A consumer appliance brand needs a robot vacuum and mop that finds its way by LiDAR. It is for flats with hard floors, low carpets, pets and long hair, where nobody wants to sweep daily. A contract maker, a plastics moulder with hand assembly lines, will build 60,000 a year. It has screwdrivers and small presses but no automatic assembly, and its moulds have no collapsing cores. The product sells in the middle of the market, so cost matters, but a leaking or jammed robot costs more.

The robot must get under furniture, turn round between chair legs and cross door thresholds. It must sense what it touches, and stop at stairs. Owners empty it, fill it and clear hair from it without tools. It works indoors at 5 to 40 °C, among dust and splashes. The battery must meet IEC 62133.

It parks backwards in an existing dock. The dock's two 19 V charging pins are 204 mm apart, 25 to 34 mm above the floor and 37 mm ahead of the robot's rearmost point, at 40° either side of straight back. It sucks from behind, centrally, through an opening of 36 × 14.5 mm that starts 35.5 mm above the floor.

| Target | Limit |
|---|---|
| Plan size, without soft brushes | at most 360 × 360 mm |
| Height | at most 105 mm |
| Turning on the spot | within 400 mm |
| Mass, empty | at most 3.5 kg |
| Dust / water | at least 230 / 180 mL |
| Suction at the fan | at least 3,500 Pa |
| Rated power | 42 W at 14.4 V |
| Run at rated power | at least 50 min |
| Recharge | at most 6 h |
| Speed | at least 0.25 m/s |
| Threshold | 15 mm, also when full |
| Unswept in a square corner | at most 25 mm |
| Noise | at most 70 dB(A) |

The designer's answer:

**Turning in 400 mm**

The turning circle settles the outline. A square front would put a wide brush nearer the wall, but its corners must stay within 200 mm of the axle. Half the width and the reach ahead then shrink to 141 mm each. My wheel wells alone reach 141 mm from the middle, which leaves no room for a bumper. So the body is round, 159 mm in radius, with the axle under its centre. The bumper's lower strip stands out to 161 mm, and the robot turns in 322 mm.

A round body can't enter a corner, so a side brush does. Its hub is 95 mm to the right and 90 mm ahead, and its arms are 78 mm long. With the robot against both walls the corner is 96 mm from the hub, so 18 mm stays unswept. There is one brush, so this holds for right-hand corners only, and the robot follows walls on that side.

The laser must see over the bumper, whose top is at 75.5 mm. The turret's openings run from there to 84.5 mm, and its top is at 92.5 mm.

**Where the water goes**

A flat tank in the mop tray would leave the whole rear to dust. The tray covers about 14,000 mm², so 180 mL needs nearly 13 mm of height, and the belly clears the floor by only 10 mm. I put the tank under the dust box instead, welded to it, and the pair slides out at the rear as one drawer. That also puts the dust port in the drawer's rear wall, facing the dock. The dirty side measures about 107 × 86 × 28 mm, or 258 mL. The tank has about 12,000 mm² of floor and 16.5 mm of height once the weld has closed, or 198 mL before its baffles, and gains a little in the filler neck.

As the drawer goes home, a fixed spout enters a silicone grommet and lifts a sprung poppet by 1.5 mm. Pulled out, the tank shuts itself. A small diaphragm pump doses the water onto the mop.

**Wheels that keep the floor**

With fixed wheels, a sill under the belly would lift the tyres clear. Each wheel therefore hangs on a 50.2 mm arm that swings 32°, a drop of 50.2 × sin 32° = 27 mm. The arm is also the gear case, and the motor lies on its pivot, so the motor's lead hardly moves. The spring pulls 18 N on a 25 mm lever, which gives 18 × 25/50 = 9 N at the tyre. Without the mop, about 13 N of robot rests on each wheel, so the arms stay on their upper stops on flat floor.

Three gear stages give (46/12)² × 42/11 = 56 to 1. The motor's 5,000 rpm becomes 89 rpm, or 0.30 m/s on a 65 mm tyre. Its 5 W at that speed is 9.5 mN m, and 9.5 × 56 × 0.75 gives 0.40 N m at the wheel. A full robot needs 0.44 N m to climb a 15 mm sill and push the roller up, so the driver allows a fifth more for short peaks, 0.48 N m, for which the motor gives 11.4 mN m. The last gear then carries 0.48/0.0168 = 29 N. On a 4.2 mm face of module 0.8, with a form factor of 0.3, that is 28 MPa, against a yield of about 65 MPa for acetal and 40 MPa for moist nylon; fatigue and wear are to be tested. The middle of the tyre lies within the length of the 12 mm sintered bush, so the load does not overhang it; 16 N on 4 × 12 mm is 0.3 MPa on average.

In steady driving, 0.1 N m on each wheel pushes with 6 N in all. I allow 3 N for rolling on carpet, and the rest is for the mop's drag, which needs a test.

A caster carries the nose. The drawer, when full, pulls the centre of mass back, so two steel bars of 116 g each stand beside the caster. I estimate the centre at 11 mm ahead of the axle when empty.

**A roller that floats**

The main roller is 38 mm across, an aluminium tube under a finned silicone sleeve. Its housing swings on two pins 45 mm ahead, 6° up and 2° down, so that it follows carpet. At 6° the air mouth, 67 mm from the pins, rises by 7 mm. It is 14 mm high, so a plain sliding joint would close half of it. A silicone bellows joins it to a fixed wall instead, and nothing rubs.

The roller's motor gives 10 W at 7,600 rpm, or 12.6 mN m. Through 6.4 to 1 at 85% that is 0.068 N m, against the 0.05 N m I allow for sweeping; the driver permits 0.1 N m for short peaks. A hexagonal dog drives one end and a 684 ball bearing carries the other. The guard snaps off by two tabs, and the roller comes out with its bearing block for hair to be cut away. A square sill would catch a blunt guard 3 mm off the floor, so its front has a ramp of 45°, 58 mm wide. The ramp begins above the belly's level, in a notch of the chassis, and a sill pushes guard and roller up by it.

The side brush uses the same motor pinion and first two gears as the wheels, so three small moulds each serve three places in every robot. At 40 to 1 it turns at 160 rpm. Its 1.5 W motor gives about 0.067 N m there, against 0.03 N m in use.

**Air, touch and power**

The blower is bought, rated 4,000 Pa at 30,000 rpm. It sits beside the drawer and draws through the filter and a short duct. It blows into a walled room behind the left vents, with open-cell foam opposite the nozzle.

The bumper floats on six posts and gives 4 mm backward and 2.5 mm sideways. Two switches, 32° to each side, trip at 1.5 mm, and hard stops take the rest of the blow. Four cliff sensors look down, two ahead of the caster and two outside the wheels.

Four 18650 cells hold 14.4 × 3.2 = 46 Wh. I buy them as a pack with its own protection board, so that its maker certifies it. It goes in from below under a two-screw hatch.

**Making and assembling it**

At 60,000 a year nearly every shape is moulded. Chassis, shell and bumper are PC-ABS, the drawer is PC, and the gear cases are glass-filled nylon. Walls are mostly 1.8 to 2.5 mm with 0.6° of draft, and edges where mould halves shut on each other lean 3.5°. Acetal gears run against nylon ones. Axles are cold headed, the roller's tube is sawn, and foam seals are die-cut.

Wheel, roller and brush drives are built on the bench and screwed into the chassis from above. The wheel springs are hooked on through windows in the hoods' roofs. Looms run from the board past the inner sides of the wheel hoods, with slack at the arms and the roller; the leads of the two side cliff sensors cross the hoods' roofs in grooves. The scanner's lead has a loop that lets the top be held 100 mm up while it is plugged in. Two silicone hoses run from the tank's coupling to the pump and on to the drip nozzle. Bumper, battery, roller and drawer follow. The owner can remove the drawer, roller, caster ball and mop by hand; the side brush is meant to come off so too.

**Against the brief**

- Plan size: met, 320 × 320 mm. Height: met, 92.5 mm. Turning: met, 322 mm without the soft brush.
- Mass: met, 3.0 kg, of which 0.23 kg is ballast.
- Dust and water: met as capacity, about 258 and 200 mL; the last 3 mm of water lie below the spout's bore. Only 200 − 36 = 164 mL reach the mop, a miss in use, so a hood round the valve must draw from 1 mm above the tank's floor, for about 188 mL, to be tested. How it seals to the tank's front wall, through which spring and poppet go in, has still to be worked out.
- Suction: met by the blower's 4,000 Pa rating; with a loaded filter, to be tested.
- Rated power: 42 W at 14.4 V is the budget; to be tested.
- Run time: met on nominal capacity, 46/42 h = 66 min.
- Recharge: 3.2 Ah at 0.8 A is 4 h plus the taper; to be tested.
- Speed: met, 0.30 m/s.
- Corner: met, 96 − 78 = 18 mm. The left has no brush, but a robot that keeps walls on its right meets every inside corner with its right front.
- Threshold: not shown; to be tested. The nose clears 15 mm and two skids lift it ahead of the ball. A full robot puts 15.5 N on each wheel, and climbing square on takes 15.5 × 27.4 mm = 0.42 N m. Pushing the roller up takes about 2 N, or 1 N × 17.5 mm = 0.02 N m more on each wheel, which makes 0.44 against the 0.48 that the drivers allow. It depends on the belly carrying some weight and on the tread hooking the edge. With the roller 6° up, the guard's lowest front edge is 5.4 mm high and 16.5 mm ahead of the axle, where a sill under the tyres reaches 4.5 mm.
- Noise and IEC 62133: to be tested, the second by the pack's maker.
- Dock: contacts and port line up with it. The port lies 27 mm inside the robot's rear, and its flap, 41 mm wide, opens outward, so a 36 mm mouth pressed on the port would hold it shut. A seal round the drawer's notch must be designed, once the buyer says how far the mouth reaches in, and tested.
- Care without tools: met for drawer, roller, caster and mop. A screw would put the side brush out of the owner's reach, so its soft hub is pushed onto the square shaft, with a socket 0.1 mm narrower than the shaft. Whether it holds in long hair and still pulls off by hand is to be tested.
- Touch: met round the front half, by the bumper; missed at the rear and the turret, which have no switches. The turret guard must float and press a switch, which takes more than the 0.9 mm it now has round the scanner; behind, where drawer and dock leave little room, will the buyer accept sensing by wheel current, to be tested where the tyres slip?
- Stairs: to be tested going forward, missed in reverse. No sensor looks down behind, so the robot may back up only over floor that it has just crossed. Two more cliff sensors must look down beside the mop, on new board inputs, as drawer, contacts and mop fill the rear edge; room for the left one, next to the blower, is still to be found.
- 5 to 40 °C, dust and splashes: to be tested.
- Leaks and jams: to be tested, also at rest. A full tank stands above the drip nozzle, so if water siphons through the idle pump, the hose needs a shut-off valve.
- Volume: the processes suit 60,000 a year. But tank and caster ball are welded ultrasonically, and the brief names no welder: the buyer must say whether the maker can get one. The moulder has to confirm that no undercut needs a collapsing core. Cost: not costed.

One more weak spot stays open. With bin and tank full, under 1 N is left on the caster by my estimate, so the software must start gently. Another 100 g beside the caster would add 0.8 N, and room for it must be found. Until the turret has its switch, furniture that clears the bumper but not the turret is noticed only when the wheels stall or slip.

Not yet in the model below:

- Needed before release: rear cliff sensors, turret switch, tank hood, dock seal, more weight at the caster and the buyer's answers.

design.py (build123d, millimetres) builds the pieces and their assembly, and ends with product, the parts list, where each made piece names the folder of its shop programs. Its other words: bodies: what moves as one, the first standing still; joins: how the copies of a body hold; joints: a tree, each at 0 in the pose drawn; stops: copies that meet at the end of a range; couples: gears, screws, belts and cables; followers: pushed along until they touch; rolls: how it runs on the floor; springs: their two ends; cables: drawn only; order: each copy with the way it comes from, and how far; show: about six seconds of the product at work; along: threaded on before the wire is fixed; bends: pressed aside as the other moves; limbs: a latch, tab or flap that bends as part of its piece; yearly: how many are made in a year; spec: the ratings, loads, sizes and flows of such a product; drives: what moves each axis; tools: tool points with their payload. Part 1 of 4:

FILE: design.py
"""Round LiDAR vacuum and mop robot, undocked. The front is toward -y, its left toward +x."""
import functools
import math

from build123d import *


# ---- Moulding ----
WALL, THIN, DRAFT = 2.5, 1.8, 0.6
LEAN = math.tan(math.radians(DRAFT))
SHUT = 3.5  # the draft of edges along which the two halves of a mould shut on each other
SHUT_LEAN = math.tan(math.radians(SHUT))
ROUND, ROUND_OUT = THIN / 2, 1.5 * THIN  # corners between walls, inside and outside
PILOT, CLEAR, BOSS = 2.3, 3.2, 6.2  # for 2.9 tapping screws
PILOT_S, CLEAR_S, BOSS_S = 1.7, 2.4, 4.8  # for 2.2 tapping screws
SIDES = (1, -1)  # left, right

# ---- Body ----
BODY_R, SHOULDER_R, HEIGHT = 159, 158.5, 92.5
BELLY, BELLY_R, FLOOR, RIM, RIM_R, FRONT_RIM_R = 10, 123, 13.5, 22, 134, 151.5
RIM_TOP = RIM + WALL
DECK, DECK_TOP, DECK_R, DECK_Y, PANEL_T, SKIRT_T, APRON_LOW = 67.5, 70.5, 144, 3, 2.8, 3, 45
PANEL_TOP = DECK_TOP + PANEL_T
SHELL_Y, SHELL_TOP, SHELL_CHAMFER = 5.5, 74.5, 4.5
VENT_ANGLE, VENT_HALF, VENT_LOW, VENT_HIGH, VENT_PITCH, VENT_SLANT, VENT_W = 110, 43, 31.5, 59, 5, 51, 1.5
LIP_R = BODY_R - SKIRT_T - 0.2
TOWER_TOP, PANEL_PEGS, PANEL_PEG_D, PEG_FLOAT = 58, [(-100, 53), (100, -75)], 2.9, 1.2  # the second peg floats so far each way in a slot
FLOOR_RIBS = [(40, 97, -52), (66, 140, 58), (66, 130, 72), (66, 110, 102.5)]  # from x, to x, y
BULKHEADS, BULKHEAD_TOP = [(66, 102, -28), (36, 46, -28)], 24
EXHAUST_WALL = [(66, 40.2, 81, 42.8), (82, 35.4, 100.5, 38)]  # x0, y0, x1, y1: with a blower's post it shuts the blower's room off from the roller's
TOWERS = [(s * x, y) for s in SIDES for x, y in ((64, -92), (148, 27), (78, 120))]

# ---- Bumper ----
BUMPER_Y, BUMPER_LOW, BUMPER_TOP, BUMPER_CHAMFER, BUMPER_TRAVEL = -4, 22.5, 75.5, 4.5, 4
FLANGE_R, RELIEF_R, RELIEF_ANGLE = 148, 150, 36
STRIP_R, STRIP_LOW, STRIP_TOP, STRIP_Y, STRIP_IN, STRIP_SINK = 161, 19, 31, -20, 151, 1.9
WINDOW_W, WINDOW_H, WINDOW_R, WINDOW_Z, WINDOW_Y = 48, 18, 6.5, 48.5, -147.5
GUIDE_R, GUIDE_ANGLES, GUIDE_D, GUIDE_BOSS, GUIDE_TOP = 143, (20, 32, 57), 6.4, 7.6, 35
BUMPER_SWAY, GUIDE_FLANK, PADDLE_R = 2.5, 50, 138.8  # sideways travel, the slant of the flanks that centre it, the faces that press its switches
GUIDE_SCREW_TOP = RIM_TOP + 7.8
RETURN_X, RETURN_Y, RETURN_Z, RETURN_D, RETURN_L = 58, -142, 31, 6, 18  # bumper springs
SWITCH_W, SWITCH_L, SWITCH_H, SWITCH_HOLE, SWITCH_OUT = 9, 12, 5, 9.3, 5
BUMP_SWITCH_Z = 28

# ---- Turret and key ----
TURRET_Y, TURRET_R, TURRET_FOOT, SCAN_LOW, SCAN_HIGH, POST_W = -18.5, 35, 60, 75.5, 84.5, 3
CAP_D, CAP_T = 64, 0.46
SCANNER_EAR_R, SCANNER_LOW, SCANNER_EAR_T, EAR_T, TURRET_WALL = 41, 54, 1.6, 2, 3.2
KEY_Y, KEY_W, KEY_L, KEY_PITCH, KEY_TRAVEL, LAMP_Y = -93.5, 42, 16, 26, 0.3, -107.5
KEY_BOARD_Z, KEY_SCREW_X, TACT_H, BOARD_T = 62.4, 27, 4.3, 1.6
KEY_FLANGE, KEY_FLANGE_T = DECK_TOP - 0.3, 1.2  # clear of the panel, which so never presses the switches

# ---- Gear cases: x runs from the motor to the output, z from the motor's face into the case ----
CASE_T, CASE_WALL, CASE_RIM, CASE_TOP, EAR_CORE = 1.8, 1.6, 13.3, 15, 7
TIER_1, TIER_2, TIER_3 = (2.5, 5.2), (5.6, 8.4), (8.8, 13)
FINE = (0.5, 12, 46)  # module, pinion, wheel
WHEEL_STAGE, BRUSH_STAGE = (0.8, 11, 42), (0.8, 11, 30)
ROLLER_FIRST, ROLLER_STAGE = (0.6, 13, 47), (0.8, 17, 30)
SHIFT, BACKLASH = 0.35, 0.16  # in modules
PIN_D, PIN_L, AXLE_D, BUSH_D, BUSH_L, HUB_END = 2, 14, 4, 7, 12, -16.8
BUSH_END, AXLE_GRIP, AXLE_HEAD = CASE_T - BUSH_L, 8, TIER_3[1] - 1.2
AXLE_SHOULDER, HUB_FACE, AXLE_END, TIP_D, BUSH_FLANGE = BUSH_END - 0.2, HUB_END + 1, HUB_END - 0.6, 3.5, (9, 1)
BUSH_SEAT = BUSH_END + BUSH_FLANGE[1]
CLIP_D, CLIP_GROOVE, CLIP_T = 6, 2.3, 0.6  # DIN 6799 ring
PIN_SEAT, HINGE_SEAT, TIP_SEAT = PIN_D - 0.02, PIN_D - 0.012, TIP_D - 0.05
LEAD_IN, TIP_LEAD_IN = 0.3, 0.12  # the second leaves a land for the shoulder; the tip has its own chamfer
PIN_FLOOR, PIN_ROOF = 0.7, 14.9  # the pins are shut in between case and cover
GEAR_GATE, SCAR_ROOM = 5, (13.5, 0.4)  # a last wheel's gate, from its axis; the cover's recess over the scar: across, deep
PIN_FLOAT = 0.15  # each way, in the cover's slot for a second pin
SPAN = {stage: stage[0] * (stage[1] + stage[2]) / 2 for stage in (FINE, WHEEL_STAGE, BRUSH_STAGE, ROLLER_FIRST, ROLLER_STAGE)}
FINE_PINS = (SPAN[FINE], 2 * SPAN[FINE])
ARM_L, SIDE_L = FINE_PINS[1] + SPAN[WHEEL_STAGE], FINE_PINS[1] + SPAN[BRUSH_STAGE]
ROLLER_PINS = (SPAN[ROLLER_FIRST],)
ROLLER_L = SPAN[ROLLER_FIRST] + SPAN[ROLLER_STAGE]
ARM_LOBES, ARM_EARS = [(0, 13.5), (ARM_L, 20)], [(18, 17.2), (18, -17.2), (ARM_L + 21.3, 0)]
SIDE_LOBES, SIDE_EARS = [(0, 14.5), (SIDE_L, 15.3)], [(-15.7, 0), (29, 16.2), (29, -16.2)]
SIDE_FEET = [(-6, 19.5), (SIDE_L + 6, -19.5)]
ROLLER_LOBES, ROLLER_EARS = [(0, 13), (ROLLER_PINS[0], 17), (ROLLER_L, 15.2)], [(-14.2, 0), (20, 18.1), (20, -18.1)]
ROLLER_FEET = [(ROLLER_L + 1, 9.5), (ROLLER_L + 1, -9.5)]
MOTOR_HOLES, ROLLER_MOTOR_HOLES, MOTOR_TAPPED = 17, 16, 3.8
MOTOR_SHAFT, ROLLER_SHAFT, SHAFT_L, SHAFT_FLAT = 2, 2.3, 6, 0.4

# ---- Drive wheels ----
WHEEL_R, WHEEL_W, HUB_R, LUGS, ARM_X, DROP = 32.5, 16, 27.5, 20, 121.3, 32
SLEEVE_D, JOURNAL_D, SLEEVE_BORE, SLEEVE_L, TRUNNION_D = 29, 27.6, 24.8, 22.5, 8
LUG_R, LUG_TILT, PEG_D, PEG_L, SPRING_D, SPRING_X, ANCHOR_Y = 26, 15, 4.4, 10, 7, 127.3, 29
WELL_IN, WELL_OUT, WELL_WIDE, WELL_FRONT, WELL_REAR, WELL_WALL, HOOD_TOP = 103, 137.2, 139, -65.4, 35, 2, 67.3
HOOD_EARS = [(107, -71.2), (144.8, -32), (144.8, 14)]
DROP_SWITCH_X, DROP_SWITCH_Z = 115.5, 54.8
SPRING_SLOT, ANCHOR_LOW, ANCHOR_FRONT = (123.4, 132.2), 53, 24
TYRE_WINDOW_X, TYRE_WINDOW_HALF = WELL_IN + 0.8, 12  # the hood's roof is open over the tyre
GROOVE_Y, GROOVE_W, GROOVE_DEPTH = -21, 5, 1.2  # in the hood's roof: the deck shuts the cliff sensor's lead in it, clear of arm and spring
SPRING_WIRE, RETURN_WIRE, SPRING_HOOK, SPRING_BOW = 0.9, 0.4, 8.5, 185  # the hooks' length and their bend

# ---- Caster ----
CASTER_Y, CASTER_TRAIL, CASTER_R, CASTER_W = -121, 5, 15, 22
FORK_R, FORK_TOP, FORK_BOSS, STEM_SEAT, STEM_L, CASTER_WELL_R = 22.5, 32.6, 38.5, 49, 17, 24
CASTER_AXLE_D, CASTER_AXLE_L, COLLAR_D, COLLAR_T = 3, 28, 4.6, 1.1
SKID_X, SKID = (23.9, 26.5), [(-144.5, STRIP_LOW + 0.5), (-132.5, BELLY)]  # they lift the nose over a sill ahead of the caster
WEIGHTS, WEIGHT_D, WEIGHT_L, WEIGHT_Z = [(s * 44, -105) for s in SIDES], 25, 30, 19  # they keep the caster down as the robot starts off

# ---- Main roller ----
ROLLER_Y, ROLLER_Z, ROLLER_R, ROLLER_HALF, TUBE_D, TUBE_WALL, FINS = 4, 19, 19, 75, 20, 1.5, 4
TUNNEL_R, TUNNEL_WALL, TUNNEL_LOW, TUNNEL_END, ROLLER_CASE_X, ROLLER_TILT = 20.5, 2, 5, 76, 81, 53
FLOAT_Y, FLOAT_Z, FLOAT, SINK, FLOAT_PIN, FLOAT_X, CAP_X = -41, 40, 6, 2, 4, 33, 42
MOUTH_HALF, MOUTH_LOW, MOUTH_HIGH, RISER_Y, RISER_TOP, SPIGOT_Y = 28, 35.5, 49.5, 22.3, 51.5, 26.5
MOUTH_Y, MOUTH_WALL, MOUTH_NECK, MOUTH_FLANGE = 38, 2, 3, 5.5  # the wall that holds the bellows, and how far its neck and flanges stand round the mouth
LATCH_X, REST_X, REST_Z, DOG_AF, GUARD_LOW, GUARD_CATCH = 69, 58, 16.5, 10, 3, ROLLER_Z + 0.05
RAMP_HALF, RAMP_REACH = 29, 6.6  # the guard's ramp: half its width, and how far it stands ahead

# ---- Side brush ----
BRUSH_AT, BRUSH_R, BRUSH_ARMS, BRUSH_TURN, BRUSH_W, BRUSH_T = (-95, -90), 78, 3, 27, 2.6, 1.8
BRUSH_DROOP = [(8.5, 17), (22, 17), (34, 15), (42, 11), (50, 5.3), (58, 2.1), (66, 1.1), (BRUSH_R, 0.95)]  # radius, height
TUFT_ROOT, FERRULE, FERRULE_W, FERRULE_T = 31, (29, 38), 4.4, 3.2  # where the arms grip the bristles
SIDE_ANGLE, SIDE_TOP, SQUARE, SQUARE_LOW, SQUARE_HIGH, BRUSH_HUB_LOW = 40, RIM_TOP + CASE_TOP + 2, 5, 16.5, 22.5, 14.7
DISH_UNDER, DISH_OVER = [(47, BELLY - 1), (37, 17), (18, RIM)], [(49.5, BELLY + 1), (38.5, 19.3), (19.5, RIM_TOP)]

# ---- Drawer: tank and dust box ----
BAY_X, BAY_WALL, BAY_TOP, BIN_X, BIN_Y, BIN_LOW, BIN_SPLIT, BIN_RIM, BIN_TOP = 64, 3.5, 67.3, 64.2, 42, 13.6, 32.3, 62.5, 63.5
GASKET_T, GASKET_W, LID_HOOK, LID_CATCH = 1.5, 3, (21.45, 146), 11
NOTCH_X, NOTCH_Y, OPENING_TOP, DRAWER_TRAVEL, WELD_RIDGE = 26, 132, 66, 130, 0.4
KEEL_R, BAY_MOUTH_Y = BODY_R - 3.8, 141.5  # the bay's rear edge, and where the rim's ends begin to lean
BIN_CORNER, SPRUE_AT, SPRUE_D = 3.4, (0, 90), 3.5  # the dust box is fed through a pip under its floor
THUMB_HALF, THUMB_Y, THUMB_LOW, THUMB_TOP = 11, (142.7, 156), 52, 69.3
FILTER_X, FILTER_T, OUTLET_Y, OUTLET_HALF, OUTLET_LOW, OUTLET_HIGH = 47, 10, 70, 22, 53.8, 60.9
FILTER_GAP, FILTER_SEAL = 1.15, 2
PORT_HALF, PORT_LOW, PORT_HIGH, STUD_X, STUD_Z, STUD_HOLE, FLAP_T, FLAP_SET = 18, 35.5, 50, 14, 56, 2.8, 3, 1.4
INLET_STUD_Z, INLET_FLAP_T, FLAP_HINGE = 58, 0.8, 4
HINGE_Y, HINGE_Z, HINGE_X, HINGE_W, HINGE_R = 39.1, 62.3, 52, 6, 2.6
FILL_AT, FILL_D, FILL_TOP, TETHER_AT, TETHER_D = (-38.5, 142.6), 13, 54, (-57, 138), 2.8
TONGUE_X, BARB_Y, BARB_TOP, VALVE_X, VALVE_Z, VALVE_D = 18, 154.3, 67.2, -48, 19.5, 6.5
VALVE_Y, VALVE_L, POPPET_LIFT, POPPET_STEM, POPPET_T, POPPET_SPRING = BIN_Y - 0.55, 8, 1.5, 4.4, 1.2, (5, 0.35, 9)  # spring: across, wire, length
POPPET_Y = VALVE_Y + VALVE_L + POPPET_LIFT
POPPET_SEAT = POPPET_Y + POPPET_T + POPPET_SPRING[2]
COUPLING_Y, COUPLING_SCREW_X, COUPLING_Z, NIPPLE_D, SPOUT_D, HOSE_D = 37, -56, 17.2, 3.5, 4, 4.5
COUPLING_PEG_D, COUPLING_PEG_L = 2.4, 3  # a peg under the spout aims it and takes the drawer's push

# ---- Blower, pump, battery, sensors, boards and mop ----
BLOWER_AT, BLOWER_R, BLOWER_TOP, BLOWER_EAR_R, BLOWER_EAR_ANGLES, INLET_D = (99.5, 70), 30, 51, 34.5, (0, 120, 240), 24
DUCT_LOW, DUCT_TOP, DUCT_X, DUCT_FLANGE_LOW, DUCT_FLANGE_Y = 52, 65, 66.2, 44, (45, 100)
PUMP_AT, PUMP_Z, PUMP_PITCH, DRIP_AT = (-89, 72), 25.5, 48, (-73, 68)
SPEAKER_AT, SPEAKER_D, SPEAKER_Z = (-119, 68), 28, 29
BATTERY_Y, BATTERY_X, BATTERY_W, BATTERY_TOP, HATCH_X, HATCH_SEAT = -69.5, 38.5, 39, 51.5, 46, 14.8
LEAD_POCKET, LEAD_NOTCH = (BATTERY_Y - 17, 54, BATTERY_Y - 6), 8  # from y, to x, to y: room for the plug and the slack of the lead; the depth of its way out
CLIFFS = [(s * 34, -139, 90 + s * 90) for s in SIDES] + [(s * 146, -4, 270) for s in SIDES]  # x, y, heading: two ahead of the caster, two outside the wheels
CLIFF_EAR, CLIFF_EAR_Z, CLIFF_H = 13, 11, 12.6
BOARD_Z, BOARD_SCREWS = 56.5, [(33, -119), (-33, -119), (50, -66), (-49, -88), (82, -68)]
RECEIVER_Y, RECEIVER_Z, RECEIVER_X = -134, 42, 14
CONTACT_ANGLE, CONTACT_R, CONTACT_W, CONTACT_LOW, CONTACT_TOP, CONTACT_T = 140, 148, 20, 25, 34, 0.61
HOMING_ANGLE, HOMING_R, HOMING_W = 150, 154, 8
MOP_X, MOP_Y, MOP_R, MOP_LOW, CLOTH_T, MOP_HOOK_Y, MOP_ARM, MOP_CATCH = 95, 62, 148, 4.2, 5, 82, 24, 21.5
MOP_PINS, MOP_PIN_D = [(76, 90), (-81, 82)], 5  # unlike left and right, so that the holder fits one way only


def polar(radius, angle, centre=(0, 0)):
    return centre[0] + radius * math.cos(math.radians(angle)), centre[1] + radius * math.sin(math.radians(angle))


def on_rim(radius, angle):
    """A place so many degrees round from the front, toward the left."""
    return polar(radius, angle - 90)


def spot(place, x, y=0, z=0):
    return tuple(round(v, 3) for v in (place * Pos(x, y, z)).position)


GUIDE_BEARINGS = [s * a for s in SIDES for a in GUIDE_ANGLES]
GUIDES = [on_rim(GUIDE_R, a) for a in GUIDE_BEARINGS]
SCANNER_EARS = [polar(SCANNER_EAR_R, a) for a in range(45, 360, 90)]
BLOWER_EARS = [polar(BLOWER_EAR_R, a, BLOWER_AT) for a in BLOWER_EAR_ANGLES]
PUMP_EARS = [(PUMP_AT[0], PUMP_AT[1] + s * PUMP_PITCH / 2) for s in SIDES]
HATCH_SCREWS = [(s * HATCH_X, BATTERY_Y) for s in SIDES]
CONTACT_SCREWS = [on_rim(CONTACT_R, s * CONTACT_ANGLE) for s in SIDES]
RECEIVER_SCREWS = [(s * RECEIVER_X, RECEIVER_Y) for s in SIDES]
KEY_SCREWS = [(s * KEY_SCREW_X, KEY_Y) for s in SIDES]
CAP_SCREWS = [(s * CAP_X, FLOAT_Y) for s in SIDES]
PEG = polar(LUG_R, 90 + LUG_TILT)
PEG_DROPPED = polar(LUG_R, 90 + LUG_TILT - DROP)
SPRING_REACH = PEG_D / 2 + 0.05 + SPRING_WIRE  # each hook goes round the far side of its peg
SPRING_FROM, SPRING_TO, SPRING_Z = PEG[0] - ARM_L - SPRING_REACH, ANCHOR_Y + SPRING_REACH, WHEEL_R + PEG[1]
DROP_SWITCH_Y = PEG_DROPPED[0] - ARM_L + 4
CAP_Z = FLOAT_Z + FLOAT_PIN / 2 + 0.2
SIDE_MOTOR = polar(SIDE_L, SIDE_ANGLE, BRUSH_AT)
ROLLER_MOTOR = polar(ROLLER_L, 180 - ROLLER_TILT, (ROLLER_Y, ROLLER_Z))

# ---- Frames of the gear trains and small fittings ----
ARM = {s: Plane((s * ARM_X, -ARM_L, WHEEL_R), (0, 1, 0), (s, 0, 0)).location for s in SIDES}
SIDE = Plane((*SIDE_MOTOR, SIDE_TOP), polar(-1, SIDE_ANGLE), (0, 0, -1)).location
ROLL = Plane((ROLLER_CASE_X, *ROLLER_MOTOR), (0, *polar(1, -ROLLER_TILT)), (1, 0, 0)).location
ROLLER = Plane((0, ROLLER_Y, ROLLER_Z), ROLL.x_axis.direction, (1, 0, 0)).location
CLIFF = [Location((x, y, RIM_TOP), heading) for x, y, heading in CLIFFS]
BUMP_SWITCH = {s: Rot(0, 0, s * GUIDE_ANGLES[1]) * Pos(0, SWITCH_OUT + 0.1 - PADDLE_R, BUMP_SWITCH_Z) for s in SIDES}
DROP_SWITCH = {s: Pos(s * DROP_SWITCH_X, DROP_SWITCH_Y, DROP_SWITCH_Z + SWITCH_H) * Rot(0, 180, 0) for s in SIDES}
GUARD_HOOKS = [Location((x * LATCH_X, ROLLER_Y + s * (TUNNEL_R + TUNNEL_WALL + 1.1), 0), 90 - s * 90) for s in SIDES for x in SIDES]
GUARD_LATCHES = GUARD_HOOKS[:2]  # the rear two
HOMING = [Rot(0, 0, s * HOMING_ANGLE) * Pos(0, -HOMING_R, RIM_TOP) for s in SIDES]
MOP_HOOKS = [Location((s * MOP_X, MOP_HOOK_Y, 0), s * 90) for s in SIDES]
LID_HOOKS = [Location((s * LID_HOOK[0], LID_HOOK[1], BIN_TOP), -s * 90) * Rot(0, 180, 0) for s in SIDES]
SIDE_POSTS = [spot(SIDE, *foot)[:2] for foot in SIDE_FEET]
ADD, CUT, COMMON = Mode.ADD, Mode.SUBTRACT, Mode.INTERSECT


# ---- Sketches ----
def rect(x0, y0, x1, y1, r=0):
    with BuildSketch() as sketch:
        with Locations(((x0 + x1) / 2, (y0 + y1) / 2)):
            RectangleRounded(abs(x1 - x0), abs(y1 - y0), r) if r else Rectangle(abs(x1 - x0), abs(y1 - y0))
    return sketch.sketch


def disc(d, at=(0, 0)):
    with BuildSketch() as sketch:
        with Locations(at):
            Circle(d / 2)
    return sketch.sketch


def poly(*corners, r=0):
    turn = sum(a[0] * b[1] - a[1] * b[0] for a, b in zip(corners, corners[1:] + corners[:1]))
    with BuildSketch() as sketch:
        Polygon(*(corners if turn > 0 else corners[::-1]), align=None)
        if r:
            fillet(sketch.vertices(), r)
    return sketch.sketch


def eased(corners, r, *which):
    """A polygon with those of its corners rounded whose numbers are given."""
    with BuildSketch() as sketch:
        add(poly(*corners))
        fillet([sketch.vertices().sort_by_distance(corners[k])[0] for k in which], r)
    return sketch.sketch


def slot(a, b, width):
    run = Vector(b) - Vector(a)
    with BuildSketch() as sketch:
        with Locations((Vector(a) + Vector(b)) / 2):
            SlotCenterToCenter(run.length, width, rotation=math.degrees(math.atan2(run.Y, run.X)))
    return sketch.sketch


def blunt(outline, r):
    """An outline with its outer corners rounded."""
    with BuildSketch() as sketch:
        add(outline)
        offset(amount=-r)
        offset(amount=r)
    return sketch.sketch


def hexagon(across):
    return poly(*[polar(across / math.sqrt(3), a) for a in range(0, 360, 60)])


def lobed(lobes, inset=0):
    """Circles (x, radius) in a row, joined by their tangents."""
    lobes = [(x, r - inset) for x, r in lobes]
    angles = [math.degrees(math.acos((r0 - r1) / (x1 - x0))) for (x0, r0), (x1, r1) in zip(lobes, lobes[1:])]
    with BuildSketch() as sketch:
        with BuildLine():
            for (x, r), a, b in zip(lobes, [180] + angles, angles + [0]):
                CenterArc((x, 0), r, b, a - b)
            for (x0, r0), (x1, r1), a in zip(lobes, lobes[1:], angles):
                Line(polar(r0, a, (x0, 0)), polar(r1, a, (x1, 0)))
            mirror(about=Plane.XZ)
        make_face()
    return sketch.sketch


def teeth(module, count, shift, gap_behind=False):
    """A 20 degree involute gear with a tooth toward +x, or with a gap toward -x."""
    pitch, pressure = module * count / 2, math.radians(20)
    base, tip, root = pitch * math.cos(pressure), pitch + module * (1 + shift), pitch - module * (1.25 - shift)
    start = max(base, root)

    def half(r):
        roll = math.acos(min(base / r, 1))
        return math.degrees((math.pi / 2 + 2 * shift * math.tan(pressure) - BACKLASH / 2) / count + math.tan(pressure) - pressure - math.tan(roll) + roll)

    edges = []
    for k in range(count):
        a = 360 * k / count + (180 + 180 / count) * gap_behind
        rise, fall = ([polar(r, a + way * half(r)) for r in (start, (start + tip) / 2, tip)] for way in (-1, 1))
        after = a + 360 / count - half(start)
        gap = [fall[0], *([polar(root, a + half(start)), polar(root, after)] if root < base - 0.05 else []), polar(start, after)]
        edges += [Edge.make_three_point_arc(*rise), Edge.make_line(rise[2], fall[2]), Edge.make_three_point_arc(*fall[::-1]), *map(Edge.make_line, gap, gap[1:])]
    return Face(Wire(edges))


def outlines(sketches):
    faces = [f for s in (sketches if isinstance(sketches, list) else [sketches]) for f in s.faces()]
    return [f if f.normal_at().Z > 0 else -f for f in faces]


# ---- Features: each works on the part that is being built ----
def pad(sketches, z0, z1, mode=ADD, draft=DRAFT, on=Plane.XY, r=0):
    """Extrudes from z0 to z1, narrowing toward z1 by the draft; r rounds the edges at z1."""
    blocks = [extrude(face, abs(z1 - z0), taper=draft, mode=Mode.PRIVATE).solid() for face in outlines(sketches)]
    if r:
        blocks = [b.fillet(r, b.edges().group_by(Axis.Z)[-1]) for b in blocks]
    places = on if isinstance(on, list) else [on]
    add([place * Pos(0, 0, z0) * (b if z1 > z0 else b.mirror(Plane.XY)) for b in blocks for place in places], mode=mode)


def prism(sketches, z0, z1, mode=ADD, on=Plane.XY):
    pad(sketches, min(z0, z1), max(z0, z1), mode, 0, on)


def round_roots(z, r=ROUND):
    """Rounds the roots of all that stands free on the floor at z."""
    floor = faces().filter_by(Plane.XY).filter_by_position(Axis.Z, z - 0.01, z + 0.01).sort_by(SortBy.AREA)[-1]
    fillet(floor.inner_wires().edges(), r)


def boss(spots, d, root, tip, mode=ADD, on=Plane.XY):
    """Round bosses or cores, d across at the tip and wider at the root."""
    way = (0, 0, 1 if tip > root else -1)
    add([on * Solid.make_cone(d / 2 + LEAN * abs(tip - root), d / 2, abs(tip - root), Plane((x, y, root), z_dir=way)) for x, y in spots], mode=mode)


def holes(spots, d, z0, z1, on=Plane.XY):
    prism([disc(d, at) for at in spots], z0, z1, CUT, on)


def lead_in(spots, d, z, way, size=LEAD_IN, on=Plane.XY):
    """Chamfers the mouths of bores that run from z upward (1) or downward (-1)."""
    add([on * Solid.make_cone(d / 2 + size, d / 2 - 0.1, size + 0.1, Plane((x, y, z), z_dir=(0, 0, way))) for x, y in spots], mode=CUT)


def waisted_hole(at, d, z0, z1):
    """A long press-fit bore, d on average: a drafted pin from each half of the mould meets the other in its middle."""
    for end in (z0, z1):
        boss([at], d - LEAN * abs(z1 - z0) / 2, end, (z0 + z1) / 2, CUT)


def ring(section, mode=ADD, at=(0, 0), about=0, angle=360):
    """Revolves a section (radius, z) about an upright axis; an arc lies evenly about the direction 'about'."""
    face = poly(*section) if isinstance(section, list) else section
    turned = revolve(Plane.XZ * face, Axis.Z, angle, mode=Mode.PRIVATE)
    add(Location((*at, 0), about - angle / 2) * turned, mode=mode)


def cove(a, corner, b, r, **where):
    """Rounds an inside corner (radius, z) of a revolved wall; its two faces run toward a and b."""
    u, v = [(Vector(p) - Vector(corner)).normalized() for p in (a, b)]
    inward = -(u + v).normalized()
    face = [Vector(corner) + 2 * way for way in (u, Vector(), v)]
    ring(eased([tuple(p + depth * inward)[:2] for depth, row in ((0.02, face), (0.5, face[::-1])) for p in row], r, 1), **where)


def across(section, x0, x1, mode=ADD):
    """Extrudes a section (y, z) along x."""
    prism(poly(*section) if isinstance(section, list) else section, x0, x1, mode, Plane.YZ)


FROM_FRONT = Plane((0, 0, 0), (1, 0, 0), (0, -1, 0))  # sketches in (x, z); the depth is -y
HOOK_W, HOOK_T, HOOK_GAP, BARB = 8, 1.3, 0.35, 0.8
HOOK_NOSE, TAB_IN, TAB_OUT = 3.2, 5.5, 7.3


def hook_flanks(low, root, top, mode, front=-5, back=10, on=Plane.XY):
    """The room between a hook's two leaning flanks."""
    half = HOOK_W / 2 + SHUT_LEAN * (root - low)
    pad(rect(-half, front, half, back), low, top, mode, SHUT, on)


@functools.cache
def snap_hook(root, catch, tab=0):
    """An upright, tapered hook whose barb points to -y. Its square face holds the ledge until the hook is bent back, by the tab beyond the barb if it has one."""
    lean, tip, top = LEAN * (catch - root), -HOOK_GAP - BARB, catch + HOOK_NOSE + tab
    nose = [(0.1, top), (0, catch + HOOK_NOSE)] if tab else [(0.1, top)]
    with BuildPart() as hook:
        across([(0, root), (HOOK_T, root), (HOOK_T - LEAN * (top - root), top), *nose, (tip, catch + 0.6), (tip, catch), (-lean, catch)], -HOOK_W, HOOK_W)
        hook_flanks(root, root, top, COMMON)
    return hook.part


def hook_windows(places, low, root, catch, mode=CUT):
    """The room under each barb."""
    pad(rect(-HOOK_W / 2 - 0.15, -2.6, HOOK_W / 2 + 0.15, LEAN * (root - low)), low, catch + 0.3, mode, on=places)


# ---- Body ----
def well_outline(side, grow=0):
    corners = [(WELL_IN - grow, WELL_FRONT - grow), (WELL_OUT + grow, WELL_FRONT - grow), (WELL_OUT + grow, -44 - grow / 4), (WELL_WIDE + grow, -40 - grow / 4), (WELL_WIDE + grow, WELL_REAR + grow), (WELL_IN - grow, WELL_REAR + grow)]
    return poly(*[(side * x, y) for x, y in corners], r=2 + min(grow, 2))


def hood_ears(side):
    return [(side * x, y) for x, y in HOOD_EARS]


def hood_ties(side, width):
    """Webs from the well's wall to its three screws."""
    (x, y), *outer = HOOD_EARS
    return [rect(side * x - width / 2, y, side * x + width / 2, WELL_FRONT - 1)] + [rect(side * (WELL_WIDE + 1), y - width / 2, side * x, y + width / 2) for x, y in outer]


def arm_seats(side, mode):
    """The two bearings of a suspension arm, half in the chassis and half in the hood."""
    prism(disc(JOURNAL_D + 0.4), -SLEEVE_L - 0.5, WELL_IN - ARM_X + 1, mode, ARM[side])
    prism(disc(TRUNNION_D + 0.4), CASE_TOP, CASE_TOP + 4, mode, ARM[side])


def battery_outline(grow=0):
    """The pack's well, and the pocket for its lead."""
    y0, x1, y1 = LEAD_POCKET
    return [rect(-BATTERY_X - grow, BATTERY_Y - BATTERY_W / 2 - grow, BATTERY_X + grow, BATTERY_Y + BATTERY_W / 2 + grow, 2 + grow), rect(BATTERY_X - 8, y0 - grow, x1 + grow, y1 + grow, 2 + grow)]


def lead_notch(mode):
    """The battery's lead leaves its pocket here."""
    y0, x1, y1 = LEAD_POCKET
    pad(rect(x1 - 7, y0 + 1, x1 + 4, y1 - 1), BATTERY_TOP + 3, BATTERY_TOP - LEAD_NOTCH, mode, SHUT)


def guide_window(x, y):
    """The room of one of the bumper's posts: it floats back and sideways, and the springs centre it between two flanks."""
    back = BUMPER_SWAY / math.tan(math.radians(GUIDE_FLANK))
    with BuildSketch() as window:
        add(poly((x, y), (x + BUMPER_SWAY, y + back), (x + BUMPER_SWAY, y + BUMPER_TRAVEL), (x - BUMPER_SWAY, y + BUMPER_TRAVEL), (x - BUMPER_SWAY, y + back)))
        offset(amount=GUIDE_D / 2)
    return window.sketch


def hatch_ears(width):
    return [slot((x - math.copysign(10, x), y), (x, y), width) for x, y in HATCH_SCREWS]


def tall_posts():
    """Hollow posts: places, top."""
    return [(BOARD_SCREWS, BOARD_Z), (BLOWER_EARS, BLOWER_TOP - EAR_T), (CAP_SCREWS, CAP_Z), (SIDE_POSTS, SIDE_TOP - CASE_T)]


def chassis_hollows(mode):
    """All that opens to the underside: wells, the side brush's dish, the bores of towers and posts."""
    ring([(0, BELLY - 1), *DISH_UNDER, (0, RIM)], mode, BRUSH_AT)
    pad(disc(2 * CASTER_WELL_R + 0.5, (0, CASTER_Y)), BELLY - 1, FORK_TOP + 0.6, mode, r=ROUND)
    boss([(0, CASTER_Y)], 9.6, FORK_TOP, FORK_BOSS + 0.1, mode)
    pad(battery_outline(0.45), BELLY - 1, BATTERY_TOP, mode, r=ROUND)
    pad(hatch_ears(8.4), BELLY - 1, HATCH_SEAT, mode)
    pad([well_outline(s, 0.25) for s in SIDES], BELLY - 1, WHEEL_R, mode)
    boss(TOWERS, 6.4, BELLY - 1, TOWER_TOP - WALL, mode)
    for spots, top in tall_posts():
        boss(spots, 3, BELLY - 1, top - 11, mode)


def bay_room(mode, front=BIN_Y - 1.5):
    """The outlet seal presses the drawer against the right wall, which is the closer one."""
    pad(rect(-BAY_X - 0.4, front, BAY_X + 0.6, 175), BAY_TOP + 1, FLOOR, mode, r=BAY_WALL / 2)


def bay_mouth(mode, front):
    """The rim's two ends lean away from the drawer, from their lower edges up."""
    pad(rect(-BAY_X - 0.2, front, BAY_X + 0.4, 190), RIM_TOP, FLOOR, mode, SHUT)


def mop_slots(mode):
    pad(rect(-HOOK_W / 2 - 0.4, -HOOK_GAP - 0.1, HOOK_W / 2 + 0.4, 3), BELLY - 1, MOP_CATCH, mode, on=MOP_HOOKS)


def rooted(sketches, top, r=0):
    """Wells and walls that stand on the chassis' floor, with rounded roots; r rounds their top edges."""
    for outline in outlines(sketches):
        size = outline.bounding_box()
        with BuildPart() as feature:
            prism(rect(size.min.X - 2, size.min.Y - 2, size.max.X + 2, size.max.Y + 2), BELLY + 1, FLOOR)
            pad(outline, BELLY + 1, top, r=r)
            round_roots(FLOOR)
        add(feature.part)

def make_chassis():
    """The tray that carries everything."""
    root = BELLY + 1
    switch_screws = [spot(BUMP_SWITCH[s], 0, SWITCH_HOLE)[:2] for s in SIDES]
    cliff_screws = [spot(place, CLIFF_EAR)[:2] for place in CLIFF]
    cradles = [(s * RETURN_X, RETURN_Y + RETURN_L) for s in SIDES]
    with BuildPart() as chassis:
        ring([(0, BELLY), (BELLY_R, BELLY), (RIM_R, RIM), (BODY_R, RIM), (BODY_R, RIM_TOP), (RIM_R - 2, RIM_TOP), (BELLY_R - 1.2, FLOOR), (0, FLOOR)])
        ring([(0, root), *DISH_OVER, (0, RIM_TOP)], at=BRUSH_AT)
        with BuildPart():  # caster well, battery well and wheel wells
            rooted(disc(2 * CASTER_WELL_R + 5.5, (0, CASTER_Y)), FORK_TOP + 2.9, ROUND_OUT)
            boss([(0, CASTER_Y)], 13.6, FORK_TOP, FORK_BOSS + 2.3)
            boss([(0, CASTER_Y)], 8, FORK_BOSS, STEM_SEAT)
            boss(RECEIVER_SCREWS, BOSS_S, FORK_TOP + 1, RECEIVER_Z)
            rooted(battery_outline(2.65), BATTERY_TOP + 2.2, ROUND_OUT)
            pad(hatch_ears(12.6), root, HATCH_SEAT + 2.2)
            boss(HATCH_SCREWS, BOSS_S, HATCH_SEAT, HATCH_SEAT + 8)
            rooted([well_outline(s, WELL_WALL + 0.2) for s in SIDES], WHEEL_R)
            pad(hood_ties(1, 2.4) + hood_ties(-1, 2.4), root, WHEEL_R)
            boss(hood_ears(1) + hood_ears(-1), BOSS, root, WHEEL_R)
        with BuildPart():  # towers for the upper shell, posts and bosses
            boss([SPEAKER_AT], SPEAKER_D, root, SPEAKER_Z)
            boss([SPEAKER_AT], SPEAKER_D - 3.6, SPEAKER_Z, root, CUT)
            rooted([disc(10 + 2 * LEAN * (TOWER_TOP - root), at) for at in TOWERS], TOWER_TOP)
            for spots, top in tall_posts() + [(PUMP_EARS, PUMP_Z), (CONTACT_SCREWS, CONTACT_TOP)]:
                boss(spots, BOSS, root, top)
            boss(cliff_screws, BOSS_S, root, RIM_TOP + CLIFF_EAR_Z)
            boss([(COUPLING_SCREW_X, COUPLING_Y), (VALVE_X, COUPLING_Y)], BOSS_S, root, COUPLING_Z)
            boss([DRIP_AT], NIPPLE_D, root, FLOOR + 7)
        with BuildPart():  # sockets of the weights
            rooted([disc(WEIGHT_D + 4.4, at) for at in WEIGHTS], WEIGHT_Z + 12)
            pad([rect(s * (BATTERY_X - 5), WEIGHTS[0][1] + 8, s * x, BATTERY_Y - BATTERY_W / 2 + 3) for s, x in zip(SIDES, (LEAD_POCKET[1] - 2, BATTERY_X + 2.3))], root, WEIGHT_Z + 12)  # webs to the battery well
            boss(WEIGHTS, WEIGHT_D + 0.2, WEIGHT_Z + 12, root, CUT)
            pad([rect(x - WEIGHT_D / 2 - 1, y - 1, x + WEIGHT_D / 2 + 1, y + 1) + rect(x - 1, y - WEIGHT_D / 2 - 1, x + 1, y + WEIGHT_D / 2 + 1) for x, y in WEIGHTS], root, WEIGHT_Z)
        with BuildPart():  # seats of the bumper's switches and springs, forks and rests of the roller housing, collars for the mop, ribs
            boss(switch_screws, BOSS_S, root, BUMP_SWITCH_Z)
            pad(rect(-1, 1, 1, SWITCH_HOLE), root - BUMP_SWITCH_Z, 0, on=list(BUMP_SWITCH.values()))
            pad([rect(x - 6, y - 3, x + 6, y + 2) - poly((x - 4.9, y - 4), (x + 4.9, y - 4), (x + 3, y - 0.2), (x - 3, y - 0.2)) for x, y in cradles], root, RETURN_Z + 4)
            pad([rect(x - 1, y - 3, x + 1, y + 1) for x, y in cradles], root, RETURN_Z - RETURN_D / 2 - 0.1)
            pad([rect(s * FLOAT_X - 1.4, BATTERY_Y + BATTERY_W / 2 + 1.5, s * FLOAT_X + 1.4, FLOAT_Y + 4.6) for s in SIDES], root, CAP_Z)
            across(slot((FLOAT_Y, FLOAT_Z), (FLOAT_Y, FLOAT_Z + 5), FLOAT_PIN + 0.3), -FLOAT_X - 2, FLOAT_X + 2, CUT)
            pad([rect(s * REST_X - 1, ROLLER_Y - 35, s * REST_X + 1, ROLLER_Y - 28) for s in SIDES], root, REST_Z - 0.3 * SINK)
            pad(rect(-HOOK_W / 2 - 2.2, -2.2, HOOK_W / 2 + 2.2, 4.8), root, MOP_CATCH, on=MOP_HOOKS)
            rooted([rect(s * x0, y - 1, s * x1, y + 1) for s in SIDES for x0, x1, y in FLOOR_RIBS], FLOOR + 6)
            rooted([rect(s * x0, y - 1.3, s * x1, y + 1.3) for s in SIDES for x0, x1, y in BULKHEADS], BULKHEAD_TOP)
        spread = LEAN * (RIM - root)
        rooted([rect(s * (BAY_X + 1.2), BIN_Y - 2 - spread, s * (BAY_X + BAY_WALL + spread), BELLY_R) for s in SIDES], RIM)  # the feet of the bay's walls
        ring([(BELLY_R, BELLY), (RIM_R, RIM), (200, RIM), (200, 0), (BELLY_R, 0)], CUT)
        with BuildPart():  # skids
            across([*SKID, (CASTER_Y + 4, BELLY), (CASTER_Y + 4, BELLY + 1), (CASTER_Y + 2, BELLY + 1), (SKID[1][0] + 1.5, RIM + 0.5), (SKID[0][0], RIM + 0.5)], -40, 40)
            pad([rect(s * SKID_X[0], SKID[0][0] + 0.1, s * SKID_X[1], CASTER_Y + 5) for s in SIDES], RIM + 1, BELLY - 1, COMMON)
        with BuildPart():  # the wall of the bellows, and that of the blower's room
            half = MOUTH_HALF + MOUTH_FLANGE + 6
            rooted(rect(-half, MOUTH_Y - 0.19, half, MOUTH_Y + MOUTH_WALL + 0.19), MOUTH_HIGH + MOUTH_FLANGE)
            pad([rect(s * (half - 3.5), MOUTH_Y - 4, s * (half - 1), MOUTH_Y + 1) for s in SIDES], FLOOR - 1, MOUTH_HIGH + MOUTH_FLANGE)
            pad(rect(-MOUTH_HALF - MOUTH_NECK - 0.3, 30, MOUTH_HALF + MOUTH_NECK + 0.3, 45), MOUTH_HIGH + MOUTH_FLANGE + 1, MOUTH_LOW - MOUTH_NECK, CUT)
            rooted([rect(*run) for run in EXHAUST_WALL], BAY_TOP)
            pad(rect(98, EXHAUST_WALL[-1][1] + 0.1, WELL_IN, EXHAUST_WALL[-1][3] - 0.1), FLOOR - 1, WHEEL_R - 0.5)
            pad(rect(77, 30, 87.5, 45), BAY_TOP + 1, BLOWER_TOP - EAR_T, CUT)  # for the blower's ear and the rear leads
            pad(rect(86, 30, 95, 39), BAY_TOP + 1, BAY_TOP - 8, CUT)
        for s in SIDES:  # lips that centre the upper shell
            ring([(LIP_R - 2.4, RIM_TOP), (LIP_R, RIM_TOP), (LIP_R - 0.15, VENT_LOW - 1), (LIP_R - 2.25, VENT_LOW - 1)], about=s * (VENT_ANGLE + 7) - 90, angle=28)
        ring([(BODY_R - 3.5, RIM), (BODY_R - 3.2, STRIP_LOW + 0.5), (BODY_R - 1.5, STRIP_LOW + 0.5), (BODY_R, RIM)])
        with BuildPart():  # the drawer's bay and its keel
            bay = rect(-BAY_X - BAY_WALL, BIN_Y - 2, BAY_X + BAY_WALL, 170) & disc(2 * KEEL_R)
            pad(bay, RIM, BELLY)
            pad(bay, RIM, BAY_TOP)
            pad(rect(60, 30, 70, DUCT_FLANGE_Y[1] + 1), BAY_TOP + 1, DUCT_FLANGE_LOW - 0.5, CUT)
            bay_room(CUT, 30)
        cove((BELLY_R, BELLY), (RIM_R, RIM), (BODY_R, RIM), WALL)
        cove((0, FLOOR), (BELLY_R - 1.2, FLOOR), (RIM_R - 2, RIM_TOP), WALL)
        bay_room(CUT)
        bay_mouth(CUT, BAY_MOUTH_Y)
        pad([rect(s * 54, BIN_Y - 2, s * (BAY_X + 1), BIN_Y + 0.5) for s in SIDES], FLOOR, BIN_SPLIT - 2)  # the drawer's stops
        with BuildPart(mode=CUT):
            chassis_hollows(ADD)
        with BuildPart(mode=CUT):  # room for the bumper, and openings
            prism(rect(-170, -170, 170, BUMPER_Y + BUMPER_TRAVEL + 0.4) - disc(2 * FRONT_RIM_R), STRIP_LOW, RIM_TOP)
            prism(rect(-97, ROLLER_Y - 27.5, 99, ROLLER_Y + 29.5, 3), BELLY - 1, FLOOR + 1)
            prism(rect(-RAMP_HALF - 2, ROLLER_Y - 34.5, RAMP_HALF + 2, ROLLER_Y - 25, 1), BELLY - 1, FLOOR + 1)  # for the guard's ramp
            prism(rect(-HOOK_W / 2 - 1.5, 0, HOOK_W / 2 + 1.5, TAB_OUT + 4.6, 1), BELLY - 1, FLOOR + 1, on=GUARD_LATCHES)
            boss(MOP_PINS, MOP_PIN_D + 0.4, BELLY - 1, FLOOR + 1)
            prism([guide_window(*at) for at in GUIDES] + [disc(13, BRUSH_AT)], RIM - 1, RIM_TOP + 1)
            prism(rect(-7.2, -2.7, 7.2, 2.7, 1), -4, 1, on=CLIFF)
            mop_slots(ADD)
            lead_notch(ADD)
            for s in SIDES:
                arm_seats(s, ADD)
        with BuildPart(mode=CUT):  # holes: places, diameter, depth, top
            for spots, d, depth, top in [
                    (TOWERS, CLEAR, 3, TOWER_TOP), *[(spots, PILOT, 12, top) for spots, top in tall_posts()], (PUMP_EARS, PILOT, 9, PUMP_Z), (CONTACT_SCREWS, PILOT, 10, CONTACT_TOP),
                    (hood_ears(1) + hood_ears(-1), PILOT, 8.5, WHEEL_R), (HATCH_SCREWS, PILOT_S, 6.2, HATCH_SEAT + 6.2), (RECEIVER_SCREWS, PILOT_S, 6.5, RECEIVER_Z),
                    ([(COUPLING_SCREW_X, COUPLING_Y)], PILOT_S, 5.6, COUPLING_Z), (switch_screws, PILOT_S, 6, BUMP_SWITCH_Z), (cliff_screws, PILOT_S, 6, RIM_TOP + CLIFF_EAR_Z),
                    ([(VALVE_X, COUPLING_Y)], COUPLING_PEG_D + 0.15, COUPLING_PEG_L + 0.5, COUPLING_Z),
                    ([(0, CASTER_Y)], AXLE_D + 0.2, 11, STEM_SEAT), ([DRIP_AT], 1.6, 11, FLOOR + 7), ([spot(place, 0)[:2] for place in HOMING], 2.6, 3, RIM_TOP)]:
                prism([disc(d, at) for at in spots], top - depth, top)
        lead_in([(0, CASTER_Y)], AXLE_D + 0.2, STEM_SEAT, -1)
    return chassis.part


def deck_outline(grow=0):
    return disc(2 * (DECK_R + grow), (0, DECK_Y))


def key_outline(grow=0, y=KEY_Y):
    return slot(((KEY_L - KEY_W) / 2, y), ((KEY_W - KEY_L) / 2, y), KEY_L + 2 * grow)


@functools.cache
def vent_slots(width):
    """The left side's slanted slots, which fill a field and are drawn along x; their tops lean toward the front."""
    rise = math.tan(math.radians(VENT_SLANT))
    run = (VENT_HIGH - VENT_LOW) / rise
    with BuildPart() as slots:
        for k in range(1, int((2 * VENT_HALF + run) / VENT_PITCH) + 1):
            foot = -VENT_HALF + k * VENT_PITCH - 2.5
            low, high = min(foot, VENT_HALF), max(foot - run, -VENT_HALF)
            if low - high > 1.5:
                ends = [(*on_rim(BODY_R, VENT_ANGLE + math.degrees(math.asin(u / BODY_R))), VENT_LOW + (foot - u) * rise) for u in (low, high)]
                pad(slot(ends[0][1:], ends[1][1:], width), ends[1][0] + 2, ends[0][0] - 6, on=Plane.YZ)
        holes([(0, 0)], 2 * (BODY_R - SKIRT_T - 2), RIM, DECK)
    return slots.part


def shell_openings(mode):
    """The drawer's opening and the notches for the thumb, the charging contacts and the homing receivers."""
    pad(rect(-THUMB_HALF - 1, 152, THUMB_HALF + 1, 170), OPENING_TOP - 1, THUMB_TOP, mode)
    pad(rect(-BAY_X - 1, 135, BAY_X + 1, 170), RIM_TOP - 1, OPENING_TOP, mode)
    pad(rect(-CONTACT_W / 2 - 0.5, -163, CONTACT_W / 2 + 0.5, -152), RIM_TOP - 1, CONTACT_TOP + CONTACT_T + 0.3, mode, on=[Rot(0, 0, s * CONTACT_ANGLE) for s in SIDES])
    pad(rect(-HOMING_W / 2 - 0.3, -9, HOMING_W / 2 + 0.3, 2), -1, HOMING_W + 0.2, mode, on=HOMING)


def shell_front(mode):
    """All that lies ahead of the shell's two end faces."""
    across([(-170, RIM_TOP - 1), (SHELL_Y + 0.5, RIM_TOP - 1), (SHELL_Y, DECK), (SHELL_Y + 0.2, SHELL_TOP + 1), (-170, SHELL_TOP + 1)], -170, 170, mode)


def shell_body(mode, full):
    ring([(0, RIM_TOP), (BODY_R + full, RIM_TOP), (SHOULDER_R + full, SHELL_TOP - SHELL_CHAMFER), (SHOULDER_R - 5, SHELL_TOP), (0, SHELL_TOP)], mode)


def make_upper_shell(full=0):
    """full: the toolmaker's allowance on the skirt and the bars of its vents."""
    shoulder, vent = SHELL_TOP - SHELL_CHAMFER, VENT_W - 2 * full
    with BuildPart() as room:
        ring(eased([(0, RIM_TOP - 1), (BODY_R - SKIRT_T, RIM_TOP - 1), (SHOULDER_R - SKIRT_T, shoulder - 1), (SHOULDER_R - 6.3, SHELL_TOP - WALL), (0, SHELL_TOP - WALL)], WALL, 2, 3))
        pad(rect(-170, -170, 170, SHELL_Y + 3.2) - deck_outline(-0.5), SHELL_TOP, RIM_TOP - 2, CUT)
    with BuildPart() as shell:
        shell_body(ADD, full)
        shell_front(CUT)
        add(room.part, mode=CUT)
        pad(deck_outline(2.8) & rect(-170, SHELL_Y + 1, 170, 170), SHELL_TOP - 1, DECK, draft=1)
        pad(deck_outline(0.4), SHELL_TOP + 1, DECK_TOP, CUT, 1)  # the panel's recess
        prism(deck_outline(), DECK, DECK_TOP)
        apron = deck_outline() - deck_outline(-2.6)  # behind the bumper
        pad([apron & rect(s * 29, -170, s * 110, -60) for s in SIDES], DECK, APRON_LOW)
        pad(apron & rect(-31, -170, 31, -60), DECK, WINDOW_Z + WINDOW_H / 2 + 2.5)
        cove((0, DECK), (DECK_R - 2.6, DECK), (DECK_R - 2.4, APRON_LOW), WALL / 2, at=(0, DECK_Y), about=-90, angle=100)
        cove((BODY_R, SHELL_TOP - WALL), (DECK_R + 2.77, SHELL_TOP - WALL), (DECK_R + 2.7, DECK), WALL / 2, at=(0, DECK_Y), about=90, angle=160)
        # bosses and ribs under the deck
        scanner = [(x, y + TURRET_Y) for x, y in SCANNER_EARS]
        boss([t for t in TOWERS if math.hypot(*t) < DECK_R], BOSS, DECK + 1, TOWER_TOP)
        boss([t for t in TOWERS if math.hypot(*t) > DECK_R], BOSS, SHELL_TOP - 2, TOWER_TOP)
        boss(scanner, BOSS, DECK + 1, TURRET_FOOT + EAR_T)
        boss(KEY_SCREWS, BOSS_S, DECK + 1, KEY_BOARD_Z + BOARD_T)
        pad([rect(x - 0.8, BIN_Y + 4, x + 0.8, 146 - abs(x) / 4) for x in (-56, -28, 28, 56)], DECK + 1, OPENING_TOP - 0.2)
        pad([rect(x - 0.8, RISER_Y - 5, x + 0.8, RISER_Y - 1.3) for x in (-20, 20)], DECK + 1, RISER_TOP + 6.6)  # stops of the roller housing
        pad(rect(-MOUTH_HALF - 2.7, MOUTH_Y, MOUTH_HALF + 2.7, MOUTH_Y + MOUTH_WALL), DECK + 1, MOUTH_HIGH + MOUTH_NECK)  # shuts the bellows in
        holes(TOWERS, PILOT, TOWER_TOP, DECK)
        holes(scanner, PILOT, TURRET_FOOT + EAR_T, DECK + 1)
        holes(KEY_SCREWS, PILOT_S, KEY_BOARD_Z + BOARD_T, DECK + 2)
        prism([disc(2 * TURRET_R + 0.8, (0, TURRET_Y)), key_outline(1.8), disc(3, (0, LAMP_Y))], DECK - 1, DECK_TOP + 1, CUT)
        shell_openings(CUT)
        add([vent_slots(vent), vent_slots(vent).mirror(Plane.YZ)], mode=CUT)
        fixed, far = map(Vector, PANEL_PEGS)  # one peg places the panel; the other only turns it, in a slot that points at the first
        along = (far - fixed).normalized() * PEG_FLOAT
        prism([disc(PANEL_PEG_D + 0.3, fixed), slot(far - along, far + along, PANEL_PEG_D + 0.3)], DECK - 1, DECK_TOP + 1, CUT)
    return shell.part


def make_top_panel():
    with BuildPart() as panel:
        ring([(0, DECK_TOP), (DECK_R, DECK_TOP), (DECK_R - 0.05, PANEL_TOP - 0.5), (DECK_R - 0.55, PANEL_TOP), (0, PANEL_TOP)], at=(0, DECK_Y))
        prism([disc(2 * TURRET_R + 0.6, (0, TURRET_Y)), key_outline(0.25), disc(1.6, (0, LAMP_Y))], DECK_TOP, PANEL_TOP, CUT)
        boss(PANEL_PEGS, PANEL_PEG_D, DECK_TOP, DECK + 0.3)
    return panel.part


@functools.cache
def scan_opening():
    """One of the four openings between the turret's posts."""
    with BuildPart() as opening:
        sections = [Plane.YZ.offset(x) * rect(POST_W * 0.707 - x, SCAN_LOW - LEAN * (x - 30), x - POST_W * 0.707, SCAN_HIGH + LEAN * (x - 30), 2) for x in (20, 40)]
        loft([s.face() for s in sections])
    return opening.part


def make_turret_guard():
    inner = TURRET_R - TURRET_WALL
    with BuildPart() as guard:
        ring([(inner + 0.2, TURRET_FOOT), (TURRET_R + 0.25, TURRET_FOOT), (TURRET_R - 0.3, HEIGHT - 2), (CAP_D / 2 + 1, HEIGHT), (CAP_D / 2 + 0.15, HEIGHT), (CAP_D / 2 + 0.15, HEIGHT - 0.5), (0, HEIGHT - 0.5),
              (0, HEIGHT - 2.3), (inner - 1.2, HEIGHT - 2.3), (inner - 0.35, HEIGHT - 3.3)])
        fillet([e for e in guard.edges().filter_by(GeomType.CIRCLE) if e.radius > CAP_D / 2 + 0.5 and e.arc_center.Z > SCAN_HIGH], 1.8)
        prism([slot(polar(TURRET_R + 3, a), polar(SCANNER_EAR_R, a), 8) for a in range(45, 360, 90)], TURRET_FOOT, TURRET_FOOT + EAR_T)
        holes(SCANNER_EARS, CLEAR, TURRET_FOOT, TURRET_FOOT + EAR_T)
        with PolarLocations(0, 4):
            add(scan_opening(), mode=CUT)
    return guard.part


def make_turret_cap():
    with BuildPart() as cap:
        prism(disc(CAP_D), 0, CAP_T)
    return cap.part


def make_key():
    with BuildPart() as key:
        pad(key_outline(0, 0), KEY_FLANGE, PANEL_TOP + 0.2, draft=1)
        fillet(key.edges().group_by(Axis.Z)[-1], 0.4)
        prism(key_outline(1.2, 0), KEY_FLANGE - KEY_FLANGE_T, KEY_FLANGE)
        pad(key_outline(-1.4, 0), KEY_FLANGE - KEY_FLANGE_T, PANEL_TOP - 1.3, CUT, 1)
        boss([(s * KEY_PITCH / 2, 0) for s in SIDES], 2, PANEL_TOP - 1, KEY_BOARD_Z + BOARD_T + TACT_H)
    return key.part


# ---- Bumper ----
def bumper_rear(mode):
    """All that lies behind the bumper's two end faces."""
    across([(BUMPER_Y + 0.05, BUMPER_LOW - 5), (170, BUMPER_LOW - 5), (170, BUMPER_TOP + 1), (BUMPER_Y - 0.6, BUMPER_TOP + 1)], -170, 170, mode)


def bumper_inside(mode):
    """The room within the flange, which is relieved at the front. Under the flange it narrows, and the edges of the webs lean with it."""
    under = BUMPER_TOP - WALL
    relief = disc(2 * RELIEF_R) & poly((0, 0), *[on_rim(2 * RELIEF_R, s * RELIEF_ANGLE) for s in SIDES])
    for outline in (disc(2 * FLANGE_R), relief):
        pad(outline, BUMPER_TOP, under, mode)
        pad(offset(outline, -LEAN * WALL, mode=Mode.PRIVATE), under, GUIDE_TOP, mode, SHUT)


def window_outline(grow=0):
    return rect(-WINDOW_W / 2 - grow, WINDOW_Z - WINDOW_H / 2 - grow, WINDOW_W / 2 + grow, WINDOW_Z + WINDOW_H / 2 + grow, WINDOW_R + grow)
